**Kick-off memo: 1U rack console drawer**

Our server customers have racks full of machines without a screen or keyboard. Their technicians need a drawer, one rack unit high, with a folding LCD, a keyboard and a touchpad, that serves one computer or an external KVM switch. We expect to build 3,000 a year.

**Rack.** 19 in, EIA-310: panel 482.6 × 43.65 mm, holes 465.1 × 31.75 mm apart, 450 mm clear between the posts. Posts stand 480 to 750 mm apart, front to rear. Units sit directly above and below. The cabinet door leaves 35 mm in front of the posts.

**Use**
- Wide screen, 16 in diagonal or more.
- Full 104-key layout at 19.05 mm pitch, at least 2 mm of travel, 0.4 to 0.8 N per key. Touchpad with two buttons.
- Drawn out with one hand, at 30 N or less. It stays shut in the rack and stays out during typing.
- The screen opens to at least 95 degrees and stays at any angle. Open, it clears the units above by at least 25 mm.

**Loads, drawer right out**
- 100 N on the palm rest.
- 50 N pushing back on the top of the open screen.

**Connections**
- 12 V DC from a loose adapter, 5.5 × 2.1 mm barrel plug, 25 W at most in use.
- Analogue video on a DE-15 socket; keyboard and mouse on two 6-pin mini-DIN sockets.
- A USB 2.0 type A socket at the front, passed through to the host.
- All touchable metal bonded to the rack's earth.

**Handling.** At most 12 kg without the adapter. One technician swaps the console with a screwdriver, without moving its neighbours.

**Environment.** Dry, indoor machine room; no sealing against water.

Processes and suppliers are open.

## Design

**What the rack leaves us**

Height is 43.65 mm and width 450 mm. The worst load is the palm rest with the drawer right out: 100 N about 0.45 m ahead of the rack gives 45 N m. The drawer's own weight, about 90 N at 0.27 m, adds 24. The rack fixings must take about 70 N m.

**Fitting a screen and a keyboard into one unit**

1. **One drawer, with the screen folded face down over the keys.** Separate slides for screen and keyboard would allow a 16 in picture, 354 mm wide. But they need four slides, and the upper pair would narrow the screen housing to about 410 mm. With one pair, 20 mm high, the lid passes 1.7 mm above the slides and can be 434 mm wide. That takes an 18.5 in panel, 430.4 mm wide, in 432 mm of inside width.

2. **Height budget.** Carriers start at z = 0.5 mm and the tray floor lies at 2 to 3. Key tops reach 19.2, and the shut lid fills 22 to 43. The keyboard therefore has 19 mm from floor to lid. Full-height key switches with their caps stand about 18 mm above their board; with the board and its solder pins they do not fit.

3. **Width budget.** Each side takes 19.3 mm: guide lip 1.5, guide gap 2.1, bracket 1.5, slide 12.7, carrier 1.5. The deck is then 410 mm wide and the key field 388. Over the lips the brackets measure 448.6 mm.

**Reaching both posts**

4. **Telescoping brackets.** Fixed brackets would need a different length for each cabinet. Instead each rear bracket slides under one hem and two lanced lips of its side bracket, and the rack screws hold the setting. The gap of 2.1 mm takes the 1.5 mm bracket and four 0.06 mm coats, with 0.36 mm of play.

5. **Bracket strength.** With posts 750 mm apart, 176 mm stays engaged. Each rear bracket holds down 69 / 0.75 / 2 = 46 N, acting 290 mm beyond the lips. That is 13.4 N m on a 24.6 × 1.5 mm strip, or about 90 MPa, against a yield of at least 140 MPa for DC01. A long pressed rib stiffens the strip sideways.

**Getting the screen clear of the rack**

6. **Over-travel ball slides, bought.** The hinge axis is 356 mm behind the front. At 105 degrees the handle's tip leans 103 mm behind the axis. An ordinary 457 mm slide with 457 mm of travel leaves 457 − 356 − 103 = −2 mm, so the lid hits the unit above. A 500 mm stroke leaves about 40 mm. The slides' detent holds them shut and their lock-out holds them open.

7. **Carriers and cross beam.** Steel angles of 1.5 mm under the tray's edges bring its weight to the slides. Behind the palm rest only 15 mm of deck is left between the touchpad and key openings, so an angle on the tray floor supports it there.

**Holding the lid at any angle**

8. **Friction hinges.** A prop stay would hold only at set angles. The lid weighs about 3.7 kg with its centre 0.18 m from the axis, so it needs 6.5 N m. Each hinge squeezes a fixed plate between two keyed washers, under four packs of four nested disc springs in series, three at the bolt's head and one at its nut. With two packs the lid would lose its hold after 0.11 mm of wear; four allow 0.22 mm. The pair's four rubbing faces give 4 × 3600 N × 0.10 × 6.3 mm = 9 N m. The nuts are set for 8.5 N m in all, then thread-locked.

9. **A separate stop.** A 50 N push at the handle, 0.384 m up, plus the lid's weight gives 21 N m. Ignoring friction, each stop screw takes 10.5 N m / 13 mm = 800 N. Its head runs in an arc slot of the fixed plate. The slot runs 4 degrees past shut, so that the shut lid rests on its two rubber bumpers.

10. **Harness.** It runs about 105 mm along the hinge gap, so opening the lid twists it about one degree per millimetre.

**A thin keyboard with full travel**

11. **Domes and membranes.** Three 0.1 mm PET films carry the contacts under a silicone dome mat. Each ABS cap slides in an acetal guide 7.2 mm long and travels 2.5 mm. The 11 keys of 1.5 units or more have a stabiliser wire, because one central guide cannot keep them level.

12. **Touchpad and handle.** The touchpad's rim and the palm pads both stand at 17 mm. The bow handle leaves 114 × 24 mm for fingers and stands 28 mm ahead of the lid.

**Power and earth**

13. **No fan.** The panel takes 13 W and the boards about 5. The lid's two faces, 0.31 m², shed 18 W at 58 W/m², a rise of about 7 °C with the lid open. Shut with the panel lit, it would run hotter. A switch that darkens the panel as the lid shuts isn't in the model yet; it must be added, or the shut rise worked out, before release.

14. **Bonding.** Powder coat insulates, so it is masked at the earth studs and earth screw, countersinks and ears. A lead joins lid and tray, and a cross-head M4 screw in a pressed-in nut on the rear wall takes the rack's earth.

**Making 3,000 a year**

- Tray, deck, covers and bezel: 1 mm steel, turret-punched, bent on a brake, powder-coated. One thickness and one bend radius serve all; the tray's own M3 threads sit in raised collars.
- Rack brackets: 1.5 mm steel, punched with their lips and ribs, bent, coated.
- Carriers and cross beam: laser-cut strips, bent.
- Keyboard backplate and panel straps: laser-cut from galvanised sheet, left flat.
- Hinge plates: C45, laser-cut, bent and hardened; threads are cut first.
- Caps, key frame, touchpad parts and menu keys: injection-moulded, with draft. There are 312,000 key caps a year.
- Dome mat: compression-moulded silicone.
- Films, pads and foam: steel-rule dies.
- Stabilisers: stainless wire on a bender.
- Handle: zinc die casting, parted in its middle plane, then tapped and chromed.
- Hinge bolt: cold-headed, thread-rolled, hardened. Friction washers: stamped.
- Boards: etched, placed and soldered.
- Bought: slides, LCD panel, touch sensor, USB sockets, disc springs, switches, fasteners, grommets and clips.

**Order of assembly**

1. Weld the cross beam into the tray, coat it, and press in the studs, the earth screw's nut and the standoffs.
2. Stack backplate, films, dome mat and frame; screw down; snap in the caps, wide ones with their wires.
3. Fit controller, touchpad, port board and rear USB socket.
4. Build the hinges, set their torque and lock the nuts.
5. Build the lid: handle, bumpers, foam, menu keys, panel, boards, hinges.
6. Bolt the lid to the tray; fit harness and bonding lead, then lid cover and rear cover.
7. Fit the deck with its pads, light pipes and front USB socket.
8. Screw the slides to the side brackets, draw them out and screw them to the drawer, with the carriers in between.
9. Slide in the rear brackets. Test picture, keys, bonding and shut height.

**Check against the brief**

| Target | Verdict |
|---|---|
| Panel, holes, 450 mm opening | met: standard ears, 448.6 mm plus coat |
| Posts 480 to 750 mm | met: 469 to 762 |
| 35 mm to the door | met: 29.5 from the posts |
| Screen 16 in | met: 18.5 |
| 104 keys, pitch, 2 mm travel | met: 104, 19.05 mm, 2.5 mm. The function row has 16 keys, 16 × 19.05 = 304.8 mm, and the 17th stands above the number pad, since 17 in the row would be 17.9 mm apart. The row's caps are 0.75 units deep and stand 3.4 mm clear of the row in front; close up, 1 mm apart, the pitch would be (1 + 0.75) / 2 × 19.05 = 16.7 mm |
| Key force 0.4 to 0.8 N | to be tested; estimate 0.6 |
| Touchpad, two buttons | met |
| Pull of 30 N | to be tested |
| Stays shut and out | to be tested on the bought slides |
| Opens to 95 degrees | met: 105 |
| Holds at any angle | to be tested: 8.5 against 6.5 N m |
| 25 mm clear of units above | met: 40 |
| 100 N on palm rest | to be tested, with sag. The slides' 25 kg, read as a pair's rating at mid-drawer, allow 25 × 9.81 × 0.27 = 66 N m against 69, so their maker must confirm this load or a stronger pair must be chosen |
| 50 N on open screen | to be tested: 800 N per stop |
| 12 V, 25 W | to be tested; estimate 18 W |
| Video, keyboard, mouse, USB | video, keyboard and mouse to be tested: the rear wall has their openings, but the boards are drawn bare; USB signal to be tested: it reaches the host from a type B socket through an ordinary A-to-B cable, as type A would need an A-to-A cable, which the USB standard does not provide for |
| Earth bonding | to be tested |
| 12 kg | to be weighed; estimate 10 |
| Swap with a screwdriver | not shown for deep racks: it frees the four front screws, the plugs, the cord clips and the earth lead's cross-head M4 screw, where a stud's nut would need a 7 mm spanner; no neighbour moves. But with posts 750 mm apart the rear wall lies 751.5 − 465 = 286.5 mm inside the rear posts' back faces, so the reach has to be tried, or the cords made long enough to be freed in front |

**Weak spots I accept, unless a test is named**

- After about 0.22 mm of wear in a hinge stack the lid no longer holds at every angle. It could then drop on fingers, so a life test must show that the torque lasts.
- Raising the lid from shut takes (8.5 + 6.5) / 0.384 = 39 N at the handle.
- The rear brackets have no clamp screws, so their play remains.
- The carriers start only 0.5 mm above the front panel's lower edge, so sag under the palm load matters.
- USB runs about half a metre inside the console before it meets the host's cable, so its signal is to be tested.
- A computer without mini-DIN ports needs a converter.

The life test of the hinges holds up the release, for safety, and so does the heat of the shut, lit panel.

design.py (build123d, millimetres) builds the pieces and their assembly, and ends with product, the parts list, where each made piece names the folder of its shop programs. Its other words: bodies: what moves as one, the first standing still; joins: how the copies of a body hold; joints: a tree, each at 0 in the pose drawn; after: joints that move first; holds_by: the pair that keeps a setting, or hand, or load; loose: taken away before the rest moves; stops: copies that meet at the end of a range; loops: pins that close a linkage; cables: drawn only; order: each copy with the way it comes from, and how far; show: about six seconds of the product at work; stands: false if it is held, hung or bolted down; mounted: what a wall, door or bench holds; comes_out: pulls right out; along: threaded on before the wire is fixed; bends: pressed aside as the other moves; limbs: a latch, tab or flap that bends as part of its piece; carries: the load of its use; yearly: how many are made in a year; spec: the ratings, loads, sizes and flows of such a product; tools: tool points with their payload. Part 1 of 3:

FILE: design.py
"""1U short-depth rack console drawer: folding 18.5 in LCD, 104 keys and a touchpad on ball slides."""
from math import asin, cos, degrees, radians, sin, tan

from build123d import *


# Sheet and fasteners
T, R = 1.0, 1.0  # housings: thickness, inside bend radius
BRACKET_T, BRACKET_R = 1.5, 1.5
FIT = 0.25  # between walls that are screwed together; the coat takes half of it
M3, M3_CLEAR, M4, M4_CLEAR, M6 = 3, 3.4, 4, 4.5, 6
COLLAR_H = 1.1  # tapped M3 collar
SINK_D, SINK_HOLE = 5.2, 3.8  # countersink for the flush screws
STANDOFF_D, CLINCH_D, POST_D = 4.2, 5.4, 6
BOARD_T, BOARD_HOLE = 1.6, 3.2
WELD_FLANGE, WELD_SINK = (5.5, 1), 8  # an M4 weld stud's flange, ISO 13918, and the countersink that clears it

# Rack face: EIA-310, 19 in, 1U
RACK_W, RACK_H, RACK_HOLES_X, RACK_HOLES_Z = 482.6, 43.65, 465.1, 31.75
EAR_SLOT_L, EAR_SLOT_W, EAR_CORNER = 10.5, 7, 2.5
DEPTH, DEPTH_MAX = 472, 765  # over the ears; the longest suits posts 762 apart
SIDE_X = 219.2  # inner face of the side brackets: 448.6 over their lips, to pass the posts' 450 with the coats on
SIDE_L, SIDE_H = 465, 41.1
GUIDE_GAP = 2.1  # between a side bracket and its lips: the rear bracket, four coats and play
TOP_LIP_Y, TOP_LIP_Z = (196, 378), 37.2
LOW_LIP_Y, LOW_LIP_L, LOW_LIP_Z = (250, 407), 108, (13, 21.8)  # the openings that the lips are lanced from
STRIP_X = SIDE_X + BRACKET_T + (GUIDE_GAP - BRACKET_T) / 2
STRIP_Y, STRIP_Z, NECK_H = (4, 466), (16.9, 41.5), 16
RIB_L, RIB_W, RIB_R, RIB_H = 451, 12, 5.5, 1.6

# Ball slides
SLIDE_L, SLIDE_H, SLIDE_W, SLIDE_Z, STROKE = 457, 20, 12.7, 10.3, 500  # the open lid stands 40 before the units above
RAIL_T, BALL_D, END_PIECE_L, STOP_Y, ACCESS_D = 1, 3.4, 4, 5, 8.2
CABINET_SCREWS_Y = (22, 345)
DECK_SCREWS_Y, HOOD_SCREWS_Y, HOOD_FIX_Y = (45, 320), (395, 445), 420

# Base
BASE_X = SIDE_X - SLIDE_W - BRACKET_T  # half the width over the deck
TRAY_X, TRAY_Y, TRAY_Z = BASE_X - T - FIT, (1.5, 465), 2
FLOOR_Z, DECK_Z, TOP_Z, WALL_Z = TRAY_Z + T, 16, 43, 14.4
CARRIER_W, CARRIER_H = 11, 15
DECK_L, NOTCH_X, NOTCH_Y, DECK_LIP = 352, 157.5, 336, 7
HOOD_Y = 378
DECK_POSTS = [(-150, 60), (30, 60), (130, 60), (-60, 244), (60, 244)]
BEAM_X, BEAM_Y, BEAM_FOOT, BEAM_H = 196, 92, 13, 11.8  # stiffens the floor, and carries the deck behind the palm rest
PALM_Y, PALM_T, PALM_LEFT_X, PALM_RIGHT_X = (12, 93), 1, (-203, -99.5), (-18.5, 203)
LAMPS, PIPE_D, PIPE_L, PIPE_GRIP = [(160.5 + 19.5 * i, 259) for i in (-1, 0, 1)], 3, 8.5, 0.1
USB_X, USB_Z, USB_SCREWS, USB_CUT = -169, 8.4, 30, (16.5, 7.2)  # USB 2.0 type A, for a 12 x 4.5 plug
HOST_CUT = 13, 12  # at the rear: passes the body of a type B plug
GROMMET_D, GROMMET_BORE, GROMMETS_X, GROMMET_Z = 10, 7, (-130, 120), 12  # split, in holes that are open to the edge, so that no plug is threaded
CLIP_REACH, CLIP_H, CLIP_WALL = 8, 2.6, 1.2  # of a P-clip: from its screw to its cable's skin

# The lid's harness runs 105 along the hinge gap, where the lid twists it; it passes both walls aslant, and bends at 4 diameters or more
HARNESS_D, HARNESS_R, HARNESS_SLANT, OVAL_L = 6, 26, 30, 17  # OVAL_L: between the centres of an oval grommet's ends
HARNESS_X, HOOD_OVAL_X, TRAY_CLIP = -119, 26, (-11, 353)  # where it leaves the lid, enters the rear cover and is held between them
CORD_D, CORD_CLIPS_X, CORD_CLIP_Z = 4, (-135, -45, -15, 135), 28  # on the rear wall, so that the drawer pulls the cords and not their plugs

# Bonding: a lead joins lid and tray, and the rear earth screw takes the rack's; countersunk screws join the deck and both covers.
# The coat is masked round the earth studs and the earth screw, in countersinks, on the posts' ends, under the handle's screws and behind the ears
TRAY_EARTH, LID_EARTH, REAR_EARTH_X, TOOTHED_T, RING_T, RING_REACH, BARREL_D = (-55, 373), (-138, -55), 175, 0.5, 0.75, 17, 4.5

# Port board and the rear wall's sockets: DE-15, 6-pin mini-DIN, 5.5 x 2.1 barrel
PORT_BOARD, PORT_X, BOARD_POST_H = (130, 50), 60, 7
PORT_Y, PORT_Z = TRAY_Y[1] - T - 0.5 - PORT_BOARD[1] / 2, TRAY_Z + BOARD_POST_H
PORT_HOLES = [(x, y) for x in (-60, 60) for y in (-20, 18)]
VGA_X, VGA_CUT, VGA_SCREWS, PS2_X, PS2_D, JACK_X, JACK_D = -35, (19, 11), 25, (-3, 17), 13.5, 42, 11.5  # the round holes pass the plugs' bodies
SOCKET_Z, VGA_LOCK_Y = PORT_Z + BOARD_T + 6.4, PORT_BOARD[1] / 2 - 10.9

# Where the leads plug in: x, y on the board and the header's turn
PORT_LID_PLUG, PORT_KEY_PLUG = (-20, -18.5, 0), (22, -18.5, 0)
KEY_HOST_PLUG, KEY_TOUCH_PLUG = (-26, 17.5, 180), (43.5, 0, 90)
TOUCH_HOST_PLUG, TOUCH_SENSOR_PLUG, MENU_PLUG = (45.5, 0, 90), (0, 10, 180), (0, 13.5, 180)
VIDEO_HOST_PLUG, VIDEO_MENU_PLUG, VIDEO_LVDS_PLUG, VIDEO_LAMP_PLUG = (-53.5, 2, 270), (-20, 26.5, 180), (14, -26.5, 0), (-26, -24.5, 0)

# Keyboard
PITCH, KEYS_X, KEYS_Y, KEY_GAP, KEY_MARGIN = 19.05, -194, 104, 1, 0.8
NUMPAD_X, FUNCTION_ROW = -KEYS_X - 4 * PITCH, 0.75
ROWS = [[1] * 4 + [5] + [1] * 7, [2.25] + [1] * 10 + [1.75, 1, 1], [1.75] + [1] * 11 + [2.25, 1], [1.5] + [1] * 12 + [1.5, 1], [1] * 13 + [2, 1]]
NUMPAD_ROWS = [[2, 1], [1] * 3, [1] * 3, [1] * 3, [1] * 4]
KEY_SIZES = {"Letter key": (1, 1), "Tab key": (1.5, 1), "Lock key": (1.75, 1), "Double key": (2, 1), "Shift key": (2.25, 1), "Space bar": (5, 1), "Function key": (1, FUNCTION_ROW)}
KEY_H, KEY_DISH, KEY_RIM, KEY_WALL, KEY_TAPER, KEY_TRAVEL = 6, 0.5, 0.7, 1.1, 23, 2.5
KEY_CEILING = 4.5
STEM_D, STEM_BORE, GUIDE_D, GUIDE_BORE, GUIDE_H, GUIDE_DROP = 5, 3, 7.2, 5.1, 4.4, 1  # greased; the guide stands above and below the frame, 7.2 long
LEG_T, LEG_W, LEG_Y, LEG_FLARE, BARB, BARB_H = 0.9, 3.6, 3, 0.15, 0.5, 1.2
FILM_T, MAT_T, FRAME_T, FRAME_RIB, DRAFT = 0.1, 0.8, 1.8, 1.8, 1
FILM_Z = FLOOR_Z + T
KEY_BOARD_Z, MAT_Z, FRAME_Z = FILM_Z + FILM_T, FILM_Z + 3 * FILM_T, TRAY_Z + BOARD_POST_H
KEY_Z = FRAME_Z + FRAME_T + KEY_TRAVEL
DOME_D, DOME_TOP_D, DOME_H, DOME_FOOT, DOME_ROOF, DOME_WEB = 11, 4.8, 3.7, 1.5, 1, 0.6  # as seated, the web measured upright; in 50 Shore A it snaps at 0.6 N
CONTACT_D, VENT_D, VENT_X, GROOVE = 6, 3, 6.5, (1.5, 0.3)  # each cell breathes through the upper membrane, and with its dome along a groove under the mat
DOME_PRELOAD, OVERTRAVEL = 0.3, 0.5  # the dome holds its key up on the barbs, and closes the contact before the key bottoms
WIRE_SPANS = {"Tab key": 21, "Lock key": 21, "Double key": 30, "Shift key": 30, "Space bar": 86}  # a stabiliser wire keeps each wide key level
WIRE_D, WIRE_R, WIRE_ARM, WIRE_END, WIRE_PLAY, WIRE_Y, WIRE_Z = 1.2, 1.8, 9.5, 5, 0.1, 4.6, 1.4  # its bar turns in two claws of the cap
CLAW_W, CLAW_T, CLAW_SLIT, CLAW_IN, HOOK_T, HOOK_Y = 2, 1.1, 0.9, 3, 1, (-5.6, -3.3)  # its ends slide under two hooks of the frame
WIRE_TILT, WIRE_TILT_DOWN = [degrees(asin((WIRE_Z + lift - (WIRE_D + WIRE_PLAY) / 2) / WIRE_ARM)) for lift in (KEY_TRAVEL, 0)]
MODULE_X, MODULE_Y, FRAME_HOLE, LAYER_HOLE = 199, (94, 224.5), 3.8, 6
LINK_D, LINKS = 3, [(100 + 8 * i, 218.5) for i in range(8)]  # silver glue in these holes brings the upper membrane's rows down to the tail
RIBS_Y = [KEYS_Y + row * PITCH for row in (0, 1, 2, 3, 4, 5, 5.5 + FUNCTION_ROW / 2)]
MODULE_HOLES = [(x, y) for x in (-186, -62, 62, 186) for y in (99, 220)]
KEY_BOARD, KEY_BOARD_AT, KEY_BOARD_HOLES = (96, 48), (147, 250), [(-43, -19), (0, -19), (43, -19), (-43, 19), (43, 19)]
CONTACTS, CONTACT_PAD, CONTACT_PAD_T = [(-21.5, -19), (21.5, -19)], (32, 6), 1.5  # foam in the backplate's windows presses the tail on the controller

# Touchpad
TOUCH_AT, TOUCH_SIZE, TOUCH_WALL, TOUCH_Z, TOUCH_POST_H = (-59, 50), (79, 76), 1.5, 17, 5
WELL, WELL_Y, WELL_DEPTH, WELL_SLOPE, WELL_FLOOR = (65, 63), -3, 1.4, 62, 1.2
PAD_WINDOW, PAD_Y, SENSOR = (64, 49), 3.5, (70, 54, 1.6)
SENSOR_Y, SENSOR_FOAM, SENSOR_FOAM_X = 4.7, (8, 48, 5.6), 26  # two strips between board and sensor take the finger's push
BUTTON, BUTTON_X, BUTTON_Y = (30, 9.5), 16.5, -29
TOUCH_BOARD, TOUCH_HOLES = (100, 76), [(x, y) for x in (-44.5, 44.5) for y in (-26, 26)]
TOUCH_BOARD_Z = TRAY_Z + TOUCH_POST_H
WELL_Z = TOUCH_Z - WELL_DEPTH - WELL_FLOOR
SWITCH_H, SWITCH_TRAVEL, CAP_FLANGE, CAP_FLANGE_T = 4.3, 0.25, 1.2, 1
BUTTON_PLAY, MENU_PLAY = 0.3, 0.5  # a cap rests on its switch with this much under the bezel, so that none is held down

# Lid: drawn shut, about the hinge axis
HINGE_Y, HINGE_Z, OPEN = 356, 32.5, 105
LID_X, LID_L, LID_H = 217, 356, 21
FACE_Z, HEEL_Y, HEEL_X, SIDE_END_Y, TAIL_Y, COVER_LIP = -LID_H / 2, 7, 201.5, 1, 16, 7
TAIL_GAP_X, TAIL_GAP_Y = (-138, -20), 8  # the cover's tail is cut back over the harness
BUMPER_D, BUMPER_H, BUMPERS = 10, 5, [(s * 195, 17.5 - LID_L) for s in (-1, 1)]  # the shut lid rests on the palm pads
COVER_PLAY, COVER_LIP_END = 0.4, -88  # the side lips end before the hinge leaves
INSIDE_Z = FACE_Z + T
PICTURE, PICTURE_Y, PANEL = (409.8, 230.4), -216, (430.4, 254.6, 10)
FOAM_T, FOAM_SEATED, FOAM_W = 3, 2, 8
STRAP_X, STRAP_W, STRAP_SPAN = 120, 20, PANEL[1] + POST_D + 1.6
STRAP_HOLES = [(s * STRAP_X, PICTURE_Y + t * STRAP_SPAN / 2) for s in (-1, 1) for t in (-1, 1)]
COVER_POSTS = [(x, y) for x in (-200, 0, 200) for y in (-347, -4)]
MENU_AT, MENU_RECESS, MENU_R, MENU_DEPTH = (-77, -57), (101, 14), 0.5, 1.5
MENU_PITCH, MENU_KEY_D, MENU_HOLE_D = 19.2, 10.5, 11
MENU_KEYS = [(MENU_PITCH * i, 0) for i in range(-2, 3)]
MENU_BOARD, MENU_HOLES = (96, 36), [(s * 1.5 * MENU_PITCH, y) for s in (-1, 1) for y in (-13, 13)]
MENU_ARM_W, MENU_WALL, MENU_SPINE, MENU_COLLAR = 3, 1.2, 2, (8.6, POST_D + 0.3)  # the five keys are one strip, on two of the board's posts
MENU_SPINE_Y = -16.5
VIDEO_BOARD, VIDEO_AT, VIDEO_HOLES = (120, 62), (72, -48), [(x, y) for x in (-55, 55) for y in (-26, 26)]
LID_POST_H, LID_CLIP, LID_GROMMET_Z = 8, (-121, -21), 2
LID_BOARD_Z, MENU_KEY_Z = INSIDE_Z + LID_POST_H, INSIDE_Z + MENU_DEPTH + MENU_PLAY
HANDLE_SPAN, HANDLE_RISE, HANDLE_GAP, HANDLE_BOW, HANDLE_W, HANDLE_SCREWS, HANDLE_TAP = 144, 28, 114, 4, 8, 122, 5.75

# Hinges: their nuts are set, then thread-locked, so that the four greased faces hold 8.5 N m against the lid's 6.5
HINGE_X, HINGE_T, HINGE_R, HINGE_HEAD, WASHER_T = 158.25, 2.5, 4, 8, 1.5
LEAF_X = HINGE_X + HINGE_T + WASHER_T
HINGE_SLOT, HINGE_NOTCH = ((157, 162), -33), ((142, 176.5), -7.5)
PIVOT_D, PIVOT_L, PIVOT_HEAD, PIVOT_PLAY = 8, 34.4, (11, 2.5), 0.2
PIVOT_FLATS, FLATS_PLAY, NECK_L, PIVOT_THREAD = 6, 0.15, 23.7, 9.7
DISCS, PACKS, DISC_BORE, DISC_T, DISC_H = 4, 4, 8.2, 0.9, 1.02  # nested disc springs A 16, as squeezed; three packs under the head and one under the nut, in series, give 3600 N over 0.92
PACK_H = (DISCS - 1) * DISC_T + DISC_H
STOP_D, STOP_R, STOP_PLAY, STOP_HOLE = 7, 13, 0.4, 4.2  # the head of an M4 screw in an arc slot stops the opening
STOP_OVERRUN = 4  # degrees of slot past shut, so that only the bumpers carry the shut lid
FOOT_Y, FOOT_W, FOOT_STUDS = (-80, -1), 43, [(x, y) for x in (14, 38) for y in (-73, -19)]  # it reaches to the tray's wall
LEAF_Y, LEAF_TOP, LEAF_STUDS = (-84, -12), 9, [(16, -66), (16, -22)]
LEAF_W, LEAF_SCREWS_Y, LEAF_SCREW_Z = LID_X - T - FIT - LEAF_X, (-76, -20), 4  # the lid's side wall takes the torque

UP = (Align.CENTER, Align.CENTER, Align.MIN)


def row_of_keys(x, row, widths):
    return [(w, x + (sum(widths[:i]) + w / 2) * PITCH, KEYS_Y + (row + 0.5) * PITCH, 0) for i, w in enumerate(widths)]


def key_places(name):
    """x, y and turn of each key of one size."""
    width, depth = KEY_SIZES[name]
    if depth == FUNCTION_ROW:
        return [(x + PITCH / 2, KEYS_Y + 5.5 * PITCH, 0) for x in [KEYS_X + i * PITCH for i in range(16)] + [NUMPAD_X]]  # the 17th stands above the number pad
    keys = [key for x, rows in ((KEYS_X, ROWS), (NUMPAD_X, NUMPAD_ROWS)) for row, widths in enumerate(rows) for key in row_of_keys(x, row, widths)]
    keys += [(2, NUMPAD_X + 3.5 * PITCH, KEYS_Y + row * PITCH, 90) for row in (1, 3)]
    return [key[1:] for key in keys if key[0] == width]


def on_keyboard(name, z=KEY_Z):
    return [Pos(x, y, z) * Rot(0, 0, turn) for x, y, turn in key_places(name)]


def about(centre, points):
    return [(centre[0] + x, centre[1] + y) for x, y in points]


def claws(name):
    return [(s * (WIRE_SPANS[name] / 2 - CLAW_IN), 0) for s in (-1, 1)]


DOMES = [(x, y) for name in KEY_SIZES for x, y, _ in key_places(name)]
HOOKS = [place * Pos(*at) for name in WIRE_SPANS for place in on_keyboard(name, 0) for at in claws(name)]
EAR_SLOTS = [((RACK_HOLES_X + EAR_SLOT_L - EAR_SLOT_W) / 2, (RACK_H + s * RACK_HOLES_Z) / 2) for s in (-1, 1)]
TRAY_STUDS = [(s * (HINGE_X + x), HINGE_Y + y) for s in (-1, 1) for x, y in FOOT_STUDS]
LID_STUDS = [(s * (LEAF_X + x), y) for s in (-1, 1) for x, y in LEAF_STUDS]
FLOOR_COLLARS = about(KEY_BOARD_AT, KEY_BOARD_HOLES) + [TRAY_CLIP]
PORT_POSTS = about((PORT_X, PORT_Y), PORT_HOLES)
BOARD_POSTS = about(MENU_AT, MENU_HOLES) + about(VIDEO_AT, VIDEO_HOLES) + [LID_CLIP]


# Features that several pieces share
def patch(x, y, radius=0, mode=Mode.ADD):
    """A rectangle between two x and two y, in the sketch at hand."""
    with Locations((sum(x) / 2, sum(y) / 2)):
        size = abs(x[1] - x[0]), abs(y[1] - y[0])
        RectangleRounded(*size, radius, mode=mode) if radius else Rectangle(*size, mode=mode)


def block(x, y, z, mode=Mode.ADD):
    with Locations((sum(x) / 2, sum(y) / 2, sum(z) / 2)):
        Box(abs(x[1] - x[0]), abs(y[1] - y[0]), abs(z[1] - z[0]), mode=mode)


def holes(d, places, mode=Mode.SUBTRACT):
    with Locations(*places):
        Circle(d / 2, mode=mode)


def flange(start, end, out, up, height, t=T, r=R):
    """A square bend and its leg; start and end lie on the corner where the outer faces would meet."""
    start, end, out = Vector(start), Vector(end), Vector(out)
    with BuildPart() as bent:
        with BuildSketch(Plane((start + end) / 2, x_dir=-out, z_dir=Vector(up).cross(out))):
            with Locations((r + t, r + t)):
                Circle(r + t)
                Circle(r, mode=Mode.SUBTRACT)
            patch((0, r + t), (0, r + t), mode=Mode.INTERSECT)
            if height > r + t:
                patch((0, t), (r + t, height))
        extrude(amount=(end - start).length / 2, both=True)
    return bent.part


def facing(point, normal):
    return Plane(point, z_dir=normal).location


def pierce(d, places, t=T):
    with Locations(*places):
        Cylinder(d / 2, 2 * t, mode=Mode.SUBTRACT)


def collars(places):
    with Locations(*places):
        Cylinder((M3 + T) / 2, COLLAR_H, align=UP)
    pierce(M3, places, T + COLLAR_H)


def countersinks(places):
    with Locations(*places):
        CounterSinkHole(SINK_HOLE / 2, SINK_D / 2, depth=T, counter_sink_angle=90)


def oval(d, straight, mode=Mode.ADD):
    SlotOverall(d + straight, d, mode=mode) if straight else Circle(d / 2, mode=mode)


def grommet_seat(straight=0):
    """A hole that is open toward -y, to the wall's edge."""
    with BuildPart() as seat:
        with BuildSketch():
            oval(GROMMET_D, straight)
            Rectangle(GROMMET_BORE + straight, GROMMET_Z, align=(Align.CENTER, Align.MAX))
        extrude(amount=T, both=True)
    return seat.part


def plate(size, t, hole=0, places=(), corner=2):
    with BuildPart() as flat:
        with BuildSketch():
            RectangleRounded(*size, corner)
            if hole:
                holes(hole, places)
        extrude(amount=t)
    return flat.part


def left(part):
    return mirror(part, about=Plane.YZ)


# Rack brackets: x = 0 is the face that looks at the drawer
def ear(face_x, y):
    with BuildPart() as tab:
        with BuildSketch(Plane.XZ.offset(-y)):
            patch((face_x + BRACKET_R + BRACKET_T, RACK_W / 2), (0, RACK_H))
            fillet(vertices().group_by(Axis.X)[-1], EAR_CORNER)
            with Locations(*EAR_SLOTS):
                SlotOverall(EAR_SLOT_L, EAR_SLOT_W, mode=Mode.SUBTRACT)
        extrude(amount=-BRACKET_T)
    return Pos(-face_x, 0) * tab.part

def make_side_bracket_right():
    t, step, root = BRACKET_T, BRACKET_T + GUIDE_GAP, LOW_LIP_Z[0]
    knee, tip = tan(radians(22.5)) * t / 2, LOW_LIP_Z[1] - tan(radians(22.5)) * step  # of a 45 degree crank
    with BuildPart() as bracket:
        block((0, t), (BRACKET_R + t, SIDE_L), (0, SIDE_H))
        add(flange((0, 0, 0), (0, 0, SIDE_H), (0, -1, 0), (1, 0, 0), 0, t, BRACKET_R))
        add(ear(SIDE_X, 0))
        with BuildSketch(Plane.XZ.offset(-TOP_LIP_Y[0])):  # the hem over the rear bracket
            with Locations((t + GUIDE_GAP / 2, SIDE_H)):
                Circle(t + GUIDE_GAP / 2)
                Circle(GUIDE_GAP / 2, mode=Mode.SUBTRACT)
            patch((0, step + t), (SIDE_H, RACK_H), mode=Mode.INTERSECT)
            patch((step, step + t), (TOP_LIP_Z, SIDE_H))
        extrude(amount=TOP_LIP_Y[0] - TOP_LIP_Y[1])
        for y in LOW_LIP_Y:  # the lanced lips under it
            block((0, t), (y - LOW_LIP_L / 2, y + LOW_LIP_L / 2), LOW_LIP_Z, Mode.SUBTRACT)
            with BuildSketch(Plane.XZ.offset(-y)):
                Polygon((0, root - knee), (t, root - knee), (step + t, root + step - knee), (step + t, tip), (step, tip), (step, root + step + knee), (0, root + knee), align=None)
            extrude(amount=LOW_LIP_L / 2, both=True)
        pierce(CLINCH_D, [facing((0, y, SLIDE_Z), (1, 0, 0)) for y in CABINET_SCREWS_Y], t)
    return bracket.part


def make_side_bracket_left():
    return left(make_side_bracket_right())

def emboss(plane, size, corner, h, t):
    """The raised side of a 45 degree emboss on the face plane, and the hollow under it."""
    with BuildPart() as raised:
        with BuildSketch(plane.offset(h)):
            RectangleRounded(*size, corner)
        extrude(amount=-h, taper=-45)
    return raised.part, Pos(-t * plane.z_dir) * raised.part


def make_rear_bracket_right():
    t, middle = BRACKET_T, sum(STRIP_Z) / 2
    neck = middle - NECK_H / 2, middle + NECK_H / 2
    raised, hollow = emboss(Plane.YZ.shift_origin((0, sum(STRIP_Y) / 2, middle)).offset(t), (RIB_L, RIB_W), RIB_R, RIB_H, t)
    with BuildPart() as bracket:
        block((0, t), STRIP_Y, STRIP_Z)
        block((0, t), (STRIP_Y[1], DEPTH - BRACKET_R - t), neck)
        add(flange((0, DEPTH, neck[0]), (0, DEPTH, neck[1]), (0, 1, 0), (1, 0, 0), 0, t, BRACKET_R))
        add(ear(STRIP_X, DEPTH - t))
        add(raised)
        add(hollow, mode=Mode.SUBTRACT)
    return bracket.part


def make_rear_bracket_left():
    return left(make_rear_bracket_right())


# Ball slide, bought: z runs from the bracket to the drawer, the rails along y
def raceway(height, z, mouth, mouth_z):
    with BuildSketch() as section:
        patch((-height / 2, height / 2), z, 2.6)
        patch((RAIL_T - height / 2, height / 2 - RAIL_T), (z[0] + RAIL_T, z[1] - RAIL_T), 1.6, Mode.SUBTRACT)
        patch((-mouth / 2, mouth / 2), (mouth_z, SLIDE_W), mode=Mode.SUBTRACT)
    return section.sketch


def make_slide_cabinet_rail():
    with BuildPart() as rail:
        with BuildSketch(Plane.XZ):
            add(raceway(SLIDE_H, (0, 5.6), 14, 2))
        extrude(amount=-SLIDE_L)
        block((-2, 2), (END_PIECE_L, STOP_Y), (RAIL_T, 5.5))  # stops the middle rail both ways
        pierce(M4_CLEAR, [(0, y, 0) for y in CABINET_SCREWS_Y], RAIL_T)
    return rail.part


def make_slide_middle_rail():
    with BuildPart() as rail:
        with BuildSketch(Plane.XZ.offset(-END_PIECE_L)):
            add(raceway(SLIDE_H - 2, (5.9, 11.5), 12, 8))
            holes(BALL_D, [(-7.25, 2.8), (7.25, 2.8)], Mode.ADD)
            for s in (-1, 1):
                patch((s * 5.2, s * 6.4), (2.8, 6.5))
        extrude(amount=END_PIECE_L - SLIDE_L)
        block((-2, 2), (STOP_Y + STROKE / 2, STOP_Y + STROKE / 2 + RAIL_T), (3.6, 6.4))
        block((-2, 2), (END_PIECE_L, STOP_Y), (6.4, 9.8))  # the drawer rail's stops
        block((-2, 2), (SLIDE_L - RAIL_T, SLIDE_L), (6.4, SLIDE_W - 0.3))
        pierce(ACCESS_D, [(0, y, 6.4) for y in (*CABINET_SCREWS_Y, *[y - STROKE / 2 for y in (DECK_SCREWS_Y[1], *HOOD_SCREWS_Y)])], RAIL_T)
    return rail.part


def make_slide_drawer_rail():
    with BuildPart() as rail:
        with BuildSketch(Plane.XZ):
            patch((-5.5, 5.5), (8.7, SLIDE_W))
            patch((RAIL_T - 5.5, 5.5 - RAIL_T), (8.7, SLIDE_W - RAIL_T), mode=Mode.SUBTRACT)
            holes(BALL_D, [(-6.25, 8.7), (6.25, 8.7)], Mode.ADD)
        extrude(amount=RAIL_T - SLIDE_L)
        block((-2, 2), (STOP_Y + STROKE / 2, STOP_Y + STROKE / 2 + RAIL_T), (7.5, SLIDE_W))
        pierce(M3_CLEAR, [(0, y, SLIDE_W) for y in DECK_SCREWS_Y + HOOD_SCREWS_Y], RAIL_T)
        pierce(ACCESS_D, [(0, y, SLIDE_W) for y in CABINET_SCREWS_Y], 1.1 * RAIL_T)
    return rail.part


def make_slide_end_piece():
    with BuildPart() as piece:
        with BuildSketch(Plane.XZ):
            patch((-8.8, 8.8), (1.2, 4.4), 1.4)
            patch((-6.8, 6.8), (3, 6.4))
            holes(2, [(0, 1.2)])
        extrude(amount=-END_PIECE_L)
    return piece.part


# Base
def side_screws(ys, x):
    return [facing((s * x, y, SLIDE_Z), (-s, 0, 0)) for s in (-1, 1) for y in ys]


def make_carrier_right():
    t, edge, z = BRACKET_T, BRACKET_T + BRACKET_R, TRAY_Z - BRACKET_T
    with BuildPart() as angle:
        block((t - CARRIER_W, t - edge), (0, SLIDE_L), (z, TRAY_Z))
        add(flange((t, 0, z), (t, SLIDE_L, z), (1, 0, 0), (0, 0, 1), CARRIER_H, t, BRACKET_R))
        pierce(M3_CLEAR, [facing((0, y, SLIDE_Z), (1, 0, 0)) for y in DECK_SCREWS_Y + HOOD_SCREWS_Y], t)
    return angle.part


def make_carrier_left():
    return left(make_carrier_right())


def make_tray():
    x, front, rear = TRAY_X - R - T, TRAY_Y[0], TRAY_Y[1] - R - T
    with BuildPart() as tray:
        with BuildSketch(Plane.XY.offset(TRAY_Z)):
            patch((-x, x), (front, rear))
            holes(STANDOFF_D, PORT_POSTS + about(TOUCH_AT, TOUCH_HOLES))
            holes(CLINCH_D, MODULE_HOLES)
            holes(M4, TRAY_STUDS + [TRAY_EARTH])
        extrude(amount=T)
        for s in (-1, 1):
            add(flange((s * TRAY_X, front, TRAY_Z), (s * TRAY_X, rear, TRAY_Z), (s, 0, 0), (0, 0, 1), WALL_Z - TRAY_Z))
        add(flange((-x, TRAY_Y[1], TRAY_Z), (x, TRAY_Y[1], TRAY_Z), (0, 1, 0), (0, 0, 1), TOP_Z - T - TRAY_Z))
        with BuildSketch(Plane.XZ.offset(-TRAY_Y[1])):  # socket openings
            with Locations((PORT_X + VGA_X, SOCKET_Z)):
                RectangleRounded(*VGA_CUT, 2)
            with Locations((USB_X, SOCKET_Z)):
                Rectangle(*HOST_CUT)
            holes(M3_CLEAR, [(PORT_X + VGA_X + s * VGA_SCREWS / 2, SOCKET_Z) for s in (-1, 1)], Mode.ADD)  # for the DE-15's own jackscrews
            holes(PS2_D, [(PORT_X + x, SOCKET_Z) for x in PS2_X], Mode.ADD)
            holes(JACK_D, [(PORT_X + JACK_X, SOCKET_Z)], Mode.ADD)
            holes(CLINCH_D, [(REAR_EARTH_X, SOCKET_Z)], Mode.ADD)
        extrude(amount=T, mode=Mode.SUBTRACT)
        collars(TRAY_COLLARS)
        countersinks(TRAY_SINKS)
    return tray.part


def make_cross_beam():
    with BuildPart() as beam:
        block((-BEAM_X, BEAM_X), (-BEAM_FOOT, -R - T), (0, T))
        add(flange((-BEAM_X, 0, 0), (BEAM_X, 0, 0), (0, 1, 0), (0, 0, 1), BEAM_H))
    return beam.part


def key_openings():
    front, rear = KEYS_Y - KEY_MARGIN, KEYS_Y + 5 * PITCH + KEY_MARGIN
    function_rear = KEYS_Y + (5.5 + FUNCTION_ROW / 2) * PITCH + KEY_MARGIN
    return [((KEYS_X - KEY_MARGIN, KEYS_X + 16 * PITCH + KEY_MARGIN), (front, function_rear)),
            ((NUMPAD_X - KEY_MARGIN, KEY_MARGIN - KEYS_X), (front, rear)),
            ((NUMPAD_X - KEY_MARGIN, NUMPAD_X + PITCH + KEY_MARGIN), (front, function_rear))]


def make_deck():
    x, edge, down, skirt = BASE_X - R - T, R + T, (0, 0, -1), DECK_Z - TRAY_Z - 0.2
    with BuildPart() as deck:
        with BuildSketch(Plane.XY.offset(DECK_Z)):
            patch((-x, x), (edge, NOTCH_Y))
            patch((-NOTCH_X, NOTCH_X), (NOTCH_Y, DECK_L - edge))
            for opening in key_openings():
                patch(*opening, mode=Mode.SUBTRACT)
            with Locations(TOUCH_AT):
                RectangleRounded(TOUCH_SIZE[0] + 0.6, TOUCH_SIZE[1] + 0.6, 3.3, mode=Mode.SUBTRACT)
            holes(PIPE_D, LAMPS)
        extrude(amount=-T)
        add(flange((-x, 0, DECK_Z), (x, 0, DECK_Z), (0, -1, 0), down, skirt))
        add(flange((-NOTCH_X, DECK_L, DECK_Z), (NOTCH_X, DECK_L, DECK_Z), (0, 1, 0), down, DECK_LIP))
        for s in (-1, 1):
            add(flange((s * BASE_X, edge, DECK_Z), (s * BASE_X, NOTCH_Y, DECK_Z), (s, 0, 0), down, skirt - BRACKET_R))
        with Locations((USB_X, 0, USB_Z)):
            Box(USB_CUT[0], 2 * T, USB_CUT[1], mode=Mode.SUBTRACT)
        pierce(M3_CLEAR, side_screws(DECK_SCREWS_Y, BASE_X))
        countersinks(DECK_SINKS)
    return deck.part


def make_rear_cover():
    x, front, down, skirt = BASE_X - R - T, HOOD_Y + R + T, (0, 0, -1), TOP_Z - FLOOR_Z - 0.7
    with BuildPart() as cover:
        block((-x, x), (front, TRAY_Y[1]), (TOP_Z - T, TOP_Z))
        add(flange((T - x, HOOD_Y, TOP_Z), (x - T, HOOD_Y, TOP_Z), (0, -1, 0), down, skirt))
        for s in (-1, 1):
            add(flange((s * BASE_X, front, TOP_Z), (s * BASE_X, TRAY_Y[1], TOP_Z), (s, 0, 0), down, skirt))
        add(copies(grommet_seat(), HOOD_GROMMETS) + [HOOD_OVAL * grommet_seat(OVAL_L)], mode=Mode.SUBTRACT)
        pierce(M3_CLEAR, side_screws(HOOD_SCREWS_Y, BASE_X))
        countersinks(HOOD_SINKS)
    return cover.part


def make_palm_pad_left():
    return plate((PALM_LEFT_X[1] - PALM_LEFT_X[0], PALM_Y[1] - PALM_Y[0]), PALM_T, corner=3)


def make_palm_pad_right():
    return plate((PALM_RIGHT_X[1] - PALM_RIGHT_X[0], PALM_Y[1] - PALM_Y[0]), PALM_T, corner=3)


# Keyboard
def key_base(name):
    return [units * PITCH - KEY_GAP for units in KEY_SIZES[name]]


def claw():
    tip, r = WIRE_Z - WIRE_D + 0.1, (WIRE_D + WIRE_PLAY / 2) / 2
    with BuildPart() as prongs:
        with BuildSketch(Plane.XY.offset(tip)), Locations((0, WIRE_Y)):
            Rectangle(CLAW_W, CLAW_SLIT + 2 * CLAW_T)
        extrude(amount=KEY_CEILING - tip, taper=-0.6)
        with BuildSketch(Plane.YZ), Locations((WIRE_Y, WIRE_Z)):
            Circle(r)
            Rectangle(CLAW_SLIT, 2 * KEY_CEILING)
            Polygon((-r, tip - WIRE_Z), (r, tip - WIRE_Z), (0, 0.4), align=None)  # lead-in
        extrude(amount=CLAW_W, both=True, mode=Mode.SUBTRACT)
    return prongs.part


def key(name):
    """A cap with its skirt's edge on z = 0; two legs snap under the key frame, and the stem stands on the dome."""
    (w, d), catch, stem_end = key_base(name), FRAME_Z - KEY_Z, MAT_Z + DOME_H - KEY_Z
    leg_x, dish_r, dished = (w - LEG_T) / 2, w * w / (8 * KEY_DISH), name != "Space bar"
    height = KEY_H if dished else KEY_H - KEY_DISH
    with BuildPart() as cap:
        with BuildSketch():
            Rectangle(w, d)
        extrude(amount=KEY_RIM)
        extrude(cap.faces().sort_by(Axis.Z)[-1], amount=height - KEY_RIM, taper=KEY_TAPER)
        if dished:
            with BuildSketch(Plane.XZ), Locations((0, KEY_H - KEY_DISH + dish_r)):
                Circle(dish_r)
            extrude(amount=d, both=True, mode=Mode.SUBTRACT)
        fillet(cap.faces().sort_by(Axis.Z)[-1].edges(), 0.8)
        with BuildSketch():
            Rectangle(w - 2 * KEY_WALL, d - 2 * KEY_WALL)
        extrude(amount=KEY_CEILING, taper=KEY_TAPER, mode=Mode.SUBTRACT)
        with BuildSketch(Plane.XY.offset(KEY_CEILING)):
            Circle(STEM_D / 2)
        extrude(amount=stem_end - KEY_CEILING, taper=0.55)
        with BuildSketch(Plane.XY.offset(stem_end)):
            Circle(STEM_BORE / 2)
        extrude(amount=KEY_CEILING - stem_end, taper=0.6, mode=Mode.SUBTRACT)
        if name in WIRE_SPANS:
            with Locations(*claws(name)):
                add(claw())
        for s in (-1, 1):
            root = (0, leg_x - 0.05, LEG_T + 0.1, LEG_W)
            neck = (catch, leg_x + LEG_FLARE, LEG_T, LEG_W - 0.1)
            barb = (catch, leg_x + LEG_FLARE + BARB / 2, LEG_T + BARB, LEG_W - 0.1)
            tip = (catch - BARB_H, leg_x, LEG_T - 0.4, LEG_W - 0.2)
            for sections in ((root, neck), (barb, tip)):
                for z, x, t, wide in sections:
                    with BuildSketch(Plane.XY.offset(z)), Locations((s * x, s * LEG_Y)):
                        Rectangle(t, wide)
                loft()
    return cap.part


def make_letter_key():
    return key("Letter key")


def make_tab_key():
    return key("Tab key")


def make_lock_key():
    return key("Lock key")


def make_double_key():
    return key("Double key")


def make_shift_key():
    return key("Shift key")


def make_space_bar():
    return key("Space bar")


def make_function_key():
    return key("Function key")


def stabiliser(span):
    """Its bar lies on the x axis, and its arms point to -y."""
    half = [(span / 2, 0), (span / 2, -WIRE_ARM), (span / 2 - WIRE_END, -WIRE_ARM)]
    with BuildPart() as wire:
        with BuildLine() as path:
            FilletPolyline(*[(-x, y) for x, y in half[::-1]], *half, radius=WIRE_R)
        with BuildSketch(Plane.YZ.shift_origin((0, -WIRE_ARM, 0)).offset(WIRE_END - span / 2)):
            Circle(WIRE_D / 2)
        sweep(path=path.wire())
    return wire.part


def make_short_stabiliser():
    return stabiliser(WIRE_SPANS["Tab key"])


def make_shift_stabiliser():
    return stabiliser(WIRE_SPANS["Shift key"])


def make_space_stabiliser():
    return stabiliser(WIRE_SPANS["Space bar"])


def hook_window():
    """The steel that forms a hook's underside comes through the frame."""
    with BuildPart() as window:
        with BuildSketch(Plane.XY.offset(FRAME_T + WIRE_D + WIRE_PLAY)):
            patch((-CLAW_W / 2, CLAW_W / 2), HOOK_Y)
        extrude(amount=-FRAME_T - WIRE_D - WIRE_PLAY, taper=-3)
    return window.part


def make_key_frame():
    legs = [place * Pos(s * (key_base(name)[0] / 2 + LEG_FLARE - 0.7), s * LEG_Y) for name in KEY_SIZES for place in on_keyboard(name, 0) for s in (-1, 1)]
    r, bore, top, lip = GUIDE_D / 2, GUIDE_BORE / 2, FRAME_T + GUIDE_H, FRAME_T + WIRE_D + WIRE_PLAY
    guide = turned((bore, -GUIDE_DROP), (r, -GUIDE_DROP), (r, FRAME_T), (r - 0.15, top), (bore + 0.04, top), (bore, FRAME_T))
    with BuildPart() as hook:
        block((-CLAW_W / 2, CLAW_W / 2), (HOOK_Y[0] - HOOK_T, HOOK_Y[0]), (FRAME_T, lip))
        block((-CLAW_W / 2, CLAW_W / 2), (HOOK_Y[0] - HOOK_T, HOOK_Y[1]), (lip, lip + HOOK_T))
    drop = FRAME_Z - MAT_Z - MAT_T
    with BuildPart() as ribs:  # they hold the dome mat down
        with BuildSketch():
            patch((KEYS_X, NUMPAD_X + 2.8 * PITCH), (-FRAME_RIB / 2, FRAME_RIB / 2))
        extrude(amount=-drop, taper=0.6)
    with BuildPart() as frame:
        with BuildSketch():
            patch((-MODULE_X, MODULE_X), MODULE_Y)
            holes(FRAME_HOLE, MODULE_HOLES)
            holes(GUIDE_D, DOMES)
            with Locations(*legs):
                Rectangle(LEG_T + BARB + 0.3, LEG_W + 0.4, mode=Mode.SUBTRACT)
        extrude(amount=FRAME_T)
        add([Pos(0, y) * ribs.part for y in RIBS_Y] + copies(guide, on_base(DOMES, 0)) + copies(hook.part, HOOKS))
        add(copies(hook_window(), HOOKS), mode=Mode.SUBTRACT)
    return frame.part


def make_dome_mat():
    foot, top, h = DOME_D / 2, DOME_TOP_D / 2, DOME_H + DOME_PRELOAD
    pip = DOME_PRELOAD + KEY_TRAVEL - OVERTRAVEL - FILM_T
    with BuildPart() as dome:
        with BuildSketch(Plane.XZ):
            Polygon((foot - 0.7, 0), (foot, 0), (foot, DOME_FOOT), (top, h - DOME_ROOF + DOME_WEB), (top - 0.05, h), (0, h), (0, pip), (1.1, pip), (1.3, h - DOME_ROOF),
                    (top, h - DOME_ROOF), (foot - 0.7, DOME_FOOT - 0.1), align=None)
        revolve(axis=Axis.Z)
    with BuildPart() as mat:
        with BuildSketch():
            patch((-MODULE_X, MODULE_X), MODULE_Y, 2)
            holes(DOME_D, DOMES)
            holes(LAYER_HOLE, MODULE_HOLES)
        extrude(amount=MAT_T)
        with Locations(*DOMES):
            add(dome.part)
        with Locations(*[(0, y) for y in sorted({y for _, y in DOMES})]):
            Box(2 * MODULE_X, *GROOVE, align=UP, mode=Mode.SUBTRACT)
    return mat.part


def keyboard_layer(t, tail=False, windows=False, contacts=False, vents=False):
    """The outline of the keys; the tail lies under the controller."""
    with BuildPart() as layer:
        with BuildSketch():
            patch((-MODULE_X, MODULE_X), (MODULE_Y[0] - 1, MODULE_Y[1] + 1))
            if tail:
                patch((KEY_BOARD_AT[0] - KEY_BOARD[0] / 2 - 4, MODULE_X), (MODULE_Y[1], KEY_BOARD_AT[1] + KEY_BOARD[1] / 2 + 1))
            fillet(vertices(), 1)
            holes(LAYER_HOLE, MODULE_HOLES)
            if tail:
                holes(M4_CLEAR, about(KEY_BOARD_AT, KEY_BOARD_HOLES))
            if windows:
                with Locations(*about(KEY_BOARD_AT, CONTACTS)):
                    RectangleRounded(CONTACT_PAD[0] + 1, CONTACT_PAD[1] + 1, 1, mode=Mode.SUBTRACT)
            if contacts:
                with Locations(*DOMES):
                    SlotCenterPoint(((VENT_X + (VENT_D - CONTACT_D) / 2) / 2, 0), (0, 0), CONTACT_D, mode=Mode.SUBTRACT)
                holes(LINK_D, LINKS)
            if vents:
                holes(VENT_D, about((VENT_X, 0), DOMES))
        extrude(amount=t)
    return layer.part


def make_backplate():
    return keyboard_layer(T, tail=True, windows=True)


def make_contact_pad():
    return plate(CONTACT_PAD, CONTACT_PAD_T, corner=1)

def make_lower_membrane():  # the film comes screen-printed in silver with the 16 columns and the 24 contacts of the tail; the print is not drawn
    return keyboard_layer(FILM_T, tail=True)


def make_membrane_spacer():
    return keyboard_layer(FILM_T, contacts=True)


def make_upper_membrane():  # the film comes printed with the 8 rows on its underside; the print is not drawn
    return keyboard_layer(FILM_T, vents=True)


# Touchpad
def make_touchpad_bezel():
    foot, floor = TOUCH_BOARD_Z + BOARD_T, TOUCH_Z - WELL_DEPTH
    with BuildPart() as bezel:
        with BuildSketch(Plane.XY.offset(foot)):
            RectangleRounded(*TOUCH_SIZE, 3)
        extrude(amount=TOUCH_Z - foot, taper=DRAFT)
        fillet(bezel.faces().sort_by(Axis.Z)[-1].edges(), 0.6)
        with BuildSketch(Plane.XY.offset(foot)):  # screw ears
            with Locations(*TOUCH_HOLES):
                SlotOverall(14, 8)
            Rectangle(TOUCH_BOARD[0] - 2, TOUCH_BOARD[1], mode=Mode.INTERSECT)
            holes(M3_CLEAR, TOUCH_HOLES)
        extrude(amount=TOUCH_WALL)
        with BuildSketch(Plane.XY.offset(foot)):
            RectangleRounded(TOUCH_SIZE[0] - 2 * TOUCH_WALL, TOUCH_SIZE[1] - 2 * TOUCH_WALL, 3 - TOUCH_WALL)
        extrude(amount=WELL_Z - foot, taper=DRAFT, mode=Mode.SUBTRACT)
        with BuildSketch(Plane.XY.offset(floor)), Locations((0, WELL_Y)):
            RectangleRounded(*WELL, 0.5)
        extrude(amount=WELL_DEPTH, taper=-WELL_SLOPE, mode=Mode.SUBTRACT)
        with BuildSketch(Plane.XY.offset(floor)):
            with Locations((0, PAD_Y)):
                Rectangle(*PAD_WINDOW)
            with Locations((-BUTTON_X, BUTTON_Y), (BUTTON_X, BUTTON_Y)):
                RectangleRounded(BUTTON[0] + 0.5, BUTTON[1] + 0.5, 1.2)
        extrude(amount=-WELL_FLOOR, mode=Mode.SUBTRACT)
    return bezel.part

def make_touchpad_button():
    """The top of its flange, z = 0, lies under the bezel."""
    rim, pip = WELL_FLOOR + BUTTON_PLAY, TOUCH_BOARD_Z + BOARD_T + SWITCH_H - WELL_Z + BUTTON_PLAY
    crown = rim + 0.9
    with BuildPart() as button:
        with BuildSketch(Plane.XZ):
            with BuildLine():
                ThreePointArc((-BUTTON[0] / 2, rim), (0, crown), (BUTTON[0] / 2, rim))
                Polyline((BUTTON[0] / 2, rim), (BUTTON[0] / 2, 0), (-BUTTON[0] / 2, 0), (-BUTTON[0] / 2, rim))
            make_face()
        extrude(amount=BUTTON[1] / 2, both=True)
        with BuildSketch():
            RectangleRounded(*BUTTON, 1)
        extrude(amount=crown, mode=Mode.INTERSECT)
        with BuildSketch():
            RectangleRounded(BUTTON[0] + 2 * CAP_FLANGE, BUTTON[1] + 2 * CAP_FLANGE, 1)
        extrude(amount=-CAP_FLANGE_T)
        with BuildSketch():
            Circle(2)
        extrude(amount=pip)
    return button.part


def make_touch_sensor():
    return plate(SENSOR[:2], SENSOR[2], corner=1)


def make_sensor_foam():
    return plate(SENSOR_FOAM[:2], SENSOR_FOAM[2], corner=1)


# Lid
def make_bezel():
    x, top, heel, up = LID_X - R - T, R + T - LID_L, HEEL_Y - R - T, (0, 0, 1)
    (slot_x, slot_y), (notch_x, notch_y) = HINGE_SLOT, HINGE_NOTCH
    raised, hollow = emboss(Plane.XY.shift_origin((*MENU_AT, 0)).offset(INSIDE_Z), MENU_RECESS, MENU_R, MENU_DEPTH, T)
    with BuildPart() as bezel:
        with BuildSketch(Plane.XY.offset(FACE_Z)):
            patch((-x, x), (top, SIDE_END_Y))
            patch((-HEEL_X, HEEL_X), (SIDE_END_Y, heel))
            with Locations((0, PICTURE_Y)):
                Rectangle(PICTURE[0] + 1.6, PICTURE[1] + 1.6, mode=Mode.SUBTRACT)
            for s in (-1, 1):
                patch([s * x for x in slot_x], (slot_y, heel), mode=Mode.SUBTRACT)
                patch([s * x for x in notch_x], (notch_y, heel), mode=Mode.SUBTRACT)
        extrude(amount=T)
        add(flange((-x, -LID_L, FACE_Z), (x, -LID_L, FACE_Z), (0, -1, 0), up, LID_H))
        for s in (-1, 1):
            add(flange((s * LID_X, top, FACE_Z), (s * LID_X, SIDE_END_Y, FACE_Z), (s, 0, 0), up, LID_H))
        for a, b in ((-HEEL_X, -notch_x[1]), (-notch_x[0], notch_x[0]), (notch_x[1], HEEL_X)):
            add(flange((a, HEEL_Y, FACE_Z), (b, HEEL_Y, FACE_Z), (0, 1, 0), up, LID_H - T - 0.2))
        add(raised)
        add(hollow, mode=Mode.SUBTRACT)
        pierce(MENU_HOLE_D, [(*at, FACE_Z + MENU_DEPTH) for at in about(MENU_AT, MENU_KEYS)])
        pierce(M3_CLEAR, HANDLE_HOLES)
        add(LID_OVAL * grommet_seat(OVAL_L), mode=Mode.SUBTRACT)
        countersinks(LEAF_SINKS)
    return bezel.part


def make_lid_cover():
    side, end, z, down = LID_X - T - COVER_PLAY, T + COVER_PLAY - LID_L, LID_H / 2, (0, 0, -1)
    x, top = side - R - T, end + R + T
    with BuildPart() as cover:
        with BuildSketch(Plane.XY.offset(z)):
            patch((-x, x), (top, SIDE_END_Y))
            patch((-side, side), (COVER_LIP_END + 3 * T, SIDE_END_Y))
            patch((-HEEL_X, HEEL_X), (SIDE_END_Y, TAIL_Y))
            patch(TAIL_GAP_X, (TAIL_GAP_Y, TAIL_Y), mode=Mode.SUBTRACT)
            for s in (-1, 1):
                patch([s * x for x in HINGE_SLOT[0]], (-TAIL_Y, TAIL_Y), mode=Mode.SUBTRACT)
        extrude(amount=-T)
        add(flange((-x, end, z), (x, end, z), (0, -1, 0), down, COVER_LIP))
        for s in (-1, 1):
            add(flange((s * side, top, z), (s * side, COVER_LIP_END, z), (s, 0, 0), down, COVER_LIP))
        countersinks(COVER_SINKS)
    return cover.part


def make_panel():
    with BuildPart() as panel:
        Box(*PANEL, align=UP)
    return panel.part


def make_panel_strap():
    return plate((STRAP_W, STRAP_SPAN + 10), T, M3_CLEAR, [(0, -STRAP_SPAN / 2), (0, STRAP_SPAN / 2)], 3)


def make_long_foam():
    return plate((PANEL[0] - 2, FOAM_W), FOAM_T, corner=0.5)


def make_short_foam():
    return plate((FOAM_W, PANEL[1] - 2 * FOAM_W - 2), FOAM_T, corner=0.5)


def make_menu_key():
    """Five caps on springy arms, whose faces are z = 0; the spine lies on the bezel, and the board shuts its collars in."""
    r, back, face = MENU_KEY_D / 2, -MENU_WALL, MENU_KEY_Z - INSIDE_Z
    crown, pip, end = MENU_PLAY + T + 0.6, MENU_KEY_Z - (LID_BOARD_Z - SWITCH_H), face + 0.1 - LID_POST_H
    outer, bore = [d / 2 for d in MENU_COLLAR]
    cap = turned((0, pip), (0.9, pip), (1, crown - MENU_WALL), (r - MENU_WALL - 0.05, crown - MENU_WALL), (r - MENU_WALL, back), (r, back),
                 (r - 0.05, crown - 0.3), (r - 0.4, crown), (0, crown))
    collar = turned((bore + 0.05, end), (outer - 0.05, end), (outer, back), (outer - 0.05, face), (bore + 0.05, face), (bore, back))
    posts = [at for at in MENU_HOLES if at[1] < 0]
    with BuildPart() as strip:
        with BuildSketch(Plane.XY.offset(back)), Locations((0, MENU_SPINE_Y)):
            Rectangle(2 * (MENU_KEYS[-1][0] + MENU_ARM_W), MENU_SPINE)
        extrude(amount=face - back, taper=DRAFT)
        pierce(2 * bore + 1, posts, face)
        for x, y in MENU_KEYS:
            block((x - MENU_ARM_W / 2, x + MENU_ARM_W / 2), (MENU_SPINE_Y, y - r + MENU_WALL / 2), (back, 0))
        add(copies(cap, on_base(MENU_KEYS, 0)) + copies(collar, on_base(posts, 0)))
    return strip.part


def handle_bow():
    with BuildPart() as handle:
        with BuildSketch():
            with BuildLine():
                ThreePointArc((-HANDLE_SPAN / 2, 0), (0, HANDLE_RISE), (HANDLE_SPAN / 2, 0))
                ThreePointArc((-HANDLE_GAP / 2, 0), (0, HANDLE_RISE - HANDLE_BOW), (HANDLE_GAP / 2, 0))
                for s in (-1, 1):
                    Line((s * HANDLE_GAP / 2, 0), (s * HANDLE_SPAN / 2, 0))
            make_face()
        extrude(amount=HANDLE_W / 2, taper=DRAFT)
        fillet(handle.edges().filter_by_position(Axis.Y, 5, HANDLE_RISE).filter_by(lambda edge: abs(edge.center().Z) > 1), 1.2)
        mirror(about=Plane.XY)
    return handle.part


def make_handle():
    with BuildPart() as handle:
        add(handle_bow())
        with Locations(*[facing((s * HANDLE_SCREWS / 2, 0, 0), (0, -1, 0)) for s in (-1, 1)]):
            Hole(M3 / 2, HANDLE_TAP)
    return handle.part


# Hinges: the origin is on the axis, at the plate's inner face
def flatted(play=0):
    """The section of the hinge bolt's neck."""
    with BuildSketch() as section:
        Circle((PIVOT_D + play) / 2)
        Rectangle(2 * PIVOT_D, PIVOT_FLATS + play, mode=Mode.INTERSECT)
    return section.sketch


def make_hinge_base_right():
    t, floor, deck = HINGE_T, FLOOR_Z - HINGE_Z, DECK_Z - HINGE_Z
    toe, heel, root = NOTCH_Y + 1 - HINGE_Y, STOP_R + STOP_D, floor + t + HINGE_R
    short = degrees(STOP_PLAY / 2 / STOP_R)  # the slot's end meets the stop screw
    with BuildPart() as base:
        with BuildSketch(Plane.YZ):
            Polygon((FOOT_Y[0], root), (heel, root), (heel, HINGE_HEAD), (-4.5, HINGE_HEAD), (toe, deck), (toe, deck - 1.5), (FOOT_Y[0], deck - 1.5), align=None)
            fillet(vertices().group_by(Axis.Y)[-1], HINGE_HEAD)
            Circle((PIVOT_D + PIVOT_PLAY) / 2, mode=Mode.SUBTRACT)
            SlotArc(Edge.make_circle(STOP_R, start_angle=short - OPEN, end_angle=STOP_OVERRUN), STOP_D + STOP_PLAY, mode=Mode.SUBTRACT)
        extrude(amount=t)
        add(flange((0, FOOT_Y[0], floor), (0, FOOT_Y[1], floor), (0, 0, -1), (1, 0, 0), FOOT_W, t, HINGE_R))
        pierce(M4_CLEAR, [(*at, floor) for at in FOOT_STUDS], t)
    return base.part


def make_hinge_base_left():
    return left(make_hinge_base_right())


def make_hinge_leaf_right():
    t, (top, foot), root = HINGE_T, LEAF_Y, INSIDE_Z + HINGE_T + HINGE_R
    with BuildPart() as leaf:
        with BuildSketch(Plane.YZ):
            Polygon((top, root), (0, root), (0, HINGE_HEAD), (foot, LEAF_TOP), (top, LEAF_TOP), align=None)
            Circle(HINGE_HEAD)
            SlotCenterPoint((STOP_R / 2, 0), (0, 0), STOP_R)
            add(flatted(FLATS_PLAY), rotation=90, mode=Mode.SUBTRACT)
            holes(STOP_HOLE, [(STOP_R, 0)])
        extrude(amount=t)
        add(flange((0, top, INSIDE_Z), (0, foot, INSIDE_Z), (0, 0, -1), (1, 0, 0), LEAF_W - t - HINGE_R, t, HINGE_R))
        add(flange((LEAF_W, top, INSIDE_Z), (LEAF_W, foot, INSIDE_Z), (1, 0, 0), (0, 0, 1), LEAF_TOP - INSIDE_Z, t, HINGE_R))
        with Locations(*[facing((*at, INSIDE_Z), (0, 0, -1)) for at in LEAF_STUDS]):
            CounterSinkHole(M4_CLEAR / 2, WELD_SINK / 2, depth=t, counter_sink_angle=90)
        pierce(M3, [facing((LEAF_W, y, LEAF_SCREW_Z), (1, 0, 0)) for y in LEAF_SCREWS_Y], t)
    return leaf.part


def make_hinge_leaf_left():
    return left(make_hinge_leaf_right())
